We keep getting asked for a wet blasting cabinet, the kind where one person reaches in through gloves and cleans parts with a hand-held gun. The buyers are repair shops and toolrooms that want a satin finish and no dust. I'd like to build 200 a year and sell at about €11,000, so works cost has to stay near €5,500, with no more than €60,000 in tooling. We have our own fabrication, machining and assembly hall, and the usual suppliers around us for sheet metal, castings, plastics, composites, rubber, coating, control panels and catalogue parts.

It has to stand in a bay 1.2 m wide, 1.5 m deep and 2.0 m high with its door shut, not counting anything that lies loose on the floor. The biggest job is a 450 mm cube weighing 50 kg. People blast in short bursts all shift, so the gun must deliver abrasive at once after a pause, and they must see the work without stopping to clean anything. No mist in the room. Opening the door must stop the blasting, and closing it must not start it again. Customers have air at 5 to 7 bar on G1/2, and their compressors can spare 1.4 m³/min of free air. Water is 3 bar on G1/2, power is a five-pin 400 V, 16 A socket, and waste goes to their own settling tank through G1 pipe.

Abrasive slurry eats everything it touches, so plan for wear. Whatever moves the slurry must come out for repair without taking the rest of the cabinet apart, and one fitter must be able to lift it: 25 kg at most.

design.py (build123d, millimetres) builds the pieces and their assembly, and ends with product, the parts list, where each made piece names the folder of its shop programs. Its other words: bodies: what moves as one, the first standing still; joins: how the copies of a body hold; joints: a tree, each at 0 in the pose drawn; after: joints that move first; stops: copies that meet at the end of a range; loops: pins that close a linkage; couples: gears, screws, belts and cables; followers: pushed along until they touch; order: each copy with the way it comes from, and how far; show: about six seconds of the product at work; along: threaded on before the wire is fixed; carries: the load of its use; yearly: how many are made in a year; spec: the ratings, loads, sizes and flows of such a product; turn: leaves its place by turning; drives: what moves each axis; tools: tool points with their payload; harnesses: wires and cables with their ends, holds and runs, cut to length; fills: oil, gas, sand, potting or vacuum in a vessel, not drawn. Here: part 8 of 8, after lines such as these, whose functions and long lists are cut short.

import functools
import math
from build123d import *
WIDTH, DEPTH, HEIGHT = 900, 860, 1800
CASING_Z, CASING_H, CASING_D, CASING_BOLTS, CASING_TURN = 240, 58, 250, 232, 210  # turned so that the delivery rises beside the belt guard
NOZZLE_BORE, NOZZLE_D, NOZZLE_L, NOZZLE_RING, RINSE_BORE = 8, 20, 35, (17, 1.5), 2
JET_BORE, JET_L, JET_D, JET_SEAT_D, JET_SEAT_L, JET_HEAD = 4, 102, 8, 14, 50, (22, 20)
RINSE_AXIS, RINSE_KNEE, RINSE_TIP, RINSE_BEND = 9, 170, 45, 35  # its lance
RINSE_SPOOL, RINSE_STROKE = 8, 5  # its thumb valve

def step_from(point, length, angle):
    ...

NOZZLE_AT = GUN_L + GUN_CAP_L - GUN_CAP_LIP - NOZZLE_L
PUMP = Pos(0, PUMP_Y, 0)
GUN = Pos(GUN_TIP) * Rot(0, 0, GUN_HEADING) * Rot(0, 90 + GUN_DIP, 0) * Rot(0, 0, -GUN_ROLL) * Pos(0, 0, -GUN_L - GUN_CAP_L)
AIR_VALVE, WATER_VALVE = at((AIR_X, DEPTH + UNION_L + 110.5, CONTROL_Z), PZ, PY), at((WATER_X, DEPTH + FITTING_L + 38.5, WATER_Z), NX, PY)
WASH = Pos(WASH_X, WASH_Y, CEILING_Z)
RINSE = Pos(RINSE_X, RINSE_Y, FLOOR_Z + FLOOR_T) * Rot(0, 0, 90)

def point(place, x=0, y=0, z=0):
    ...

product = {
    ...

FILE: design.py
    "spec": {
        "grams": 250000,
        "size": [None, None, HEIGHT],
        "volts": 400,
        "watts": 1200,
        "mates": [["Air valve-1", "G1/2 port"], ["Supply valve-1", "G1/2 port"], ["Drain valve-1", "G1 port"], ["Drain valve-2", "G1 port"], ["Overflow elbow-1", "G1 port"],
                  ["Pulley-2", "keyed hub 24"], ["Impeller hub-1", "keyed hub 20"], ["Pump shaft-1", "keyed shaft 24"], ["Pump shaft-1", "shaft seat 6206"],
                  ["Bearing housing-1", "housing seat 6206"]],
        "flows": [{"of": "air", "bar": 7, "in": point(AIR_VALVE, 22), "out": point(GUN, z=NOZZLE_AT + NOZZLE_L - 3), "open": {"air valve": 0}, "shut": {"air valve": 90}, "bore": JET_BORE},
                  {"of": "water", "bar": 3, "in": point(WATER_VALVE, 22), "out": point(RINSE, 20, 0, RINSE_AXIS),
                   "open": {"water valve": 0, "rinse valve": RINSE_STROKE}, "shut": {"water valve": 90, "rinse valve": RINSE_STROKE}, "bore": 6},
                  {"of": "water", "bar": 3, "in": point(RINSE, -20, 0, RINSE_AXIS), "out": point(RINSE, *step_from((RINSE_KNEE, 0), RINSE_TIP - 3, -RINSE_BEND), RINSE_AXIS),
                   "open": {"rinse valve": RINSE_STROKE}, "shut": {"rinse valve": 0}, "bore": RINSE_BORE},
                  {"of": "water", "bar": 3, "in": point(WATER_VALVE, 22), "out": point(WASH, z=-40), "open": {"wash valve": 1080}, "shut": {"wash valve": 0}, "bore": 1},
                  {"of": "water", "bar": 0.7, "in": point(PUMP, 28, 0, CASING_Z + 10), "out": point(GUN, z=NOZZLE_AT + NOZZLE_L - 3), "bore": 4}],  # slurry
        "work": [{"drive": "motor", "by": "motor", "out": "pump", "travel": 360, "newtons": 6000, "rated": 7400}],  # 0.9 kW is allowed for, in settled abrasive; stirred slurry takes about 0.4
        "loads": [{"on": "Floor plate-1", "newtons": 500}, {"on": "Rear floor plate-1", "newtons": 500}, {"joint": "pump", "newton_metres": 7.4}, {"in": "Air jet-1", "bar": 7}, {"in": "Pump casing-1", "bar": 1}],
    },
}
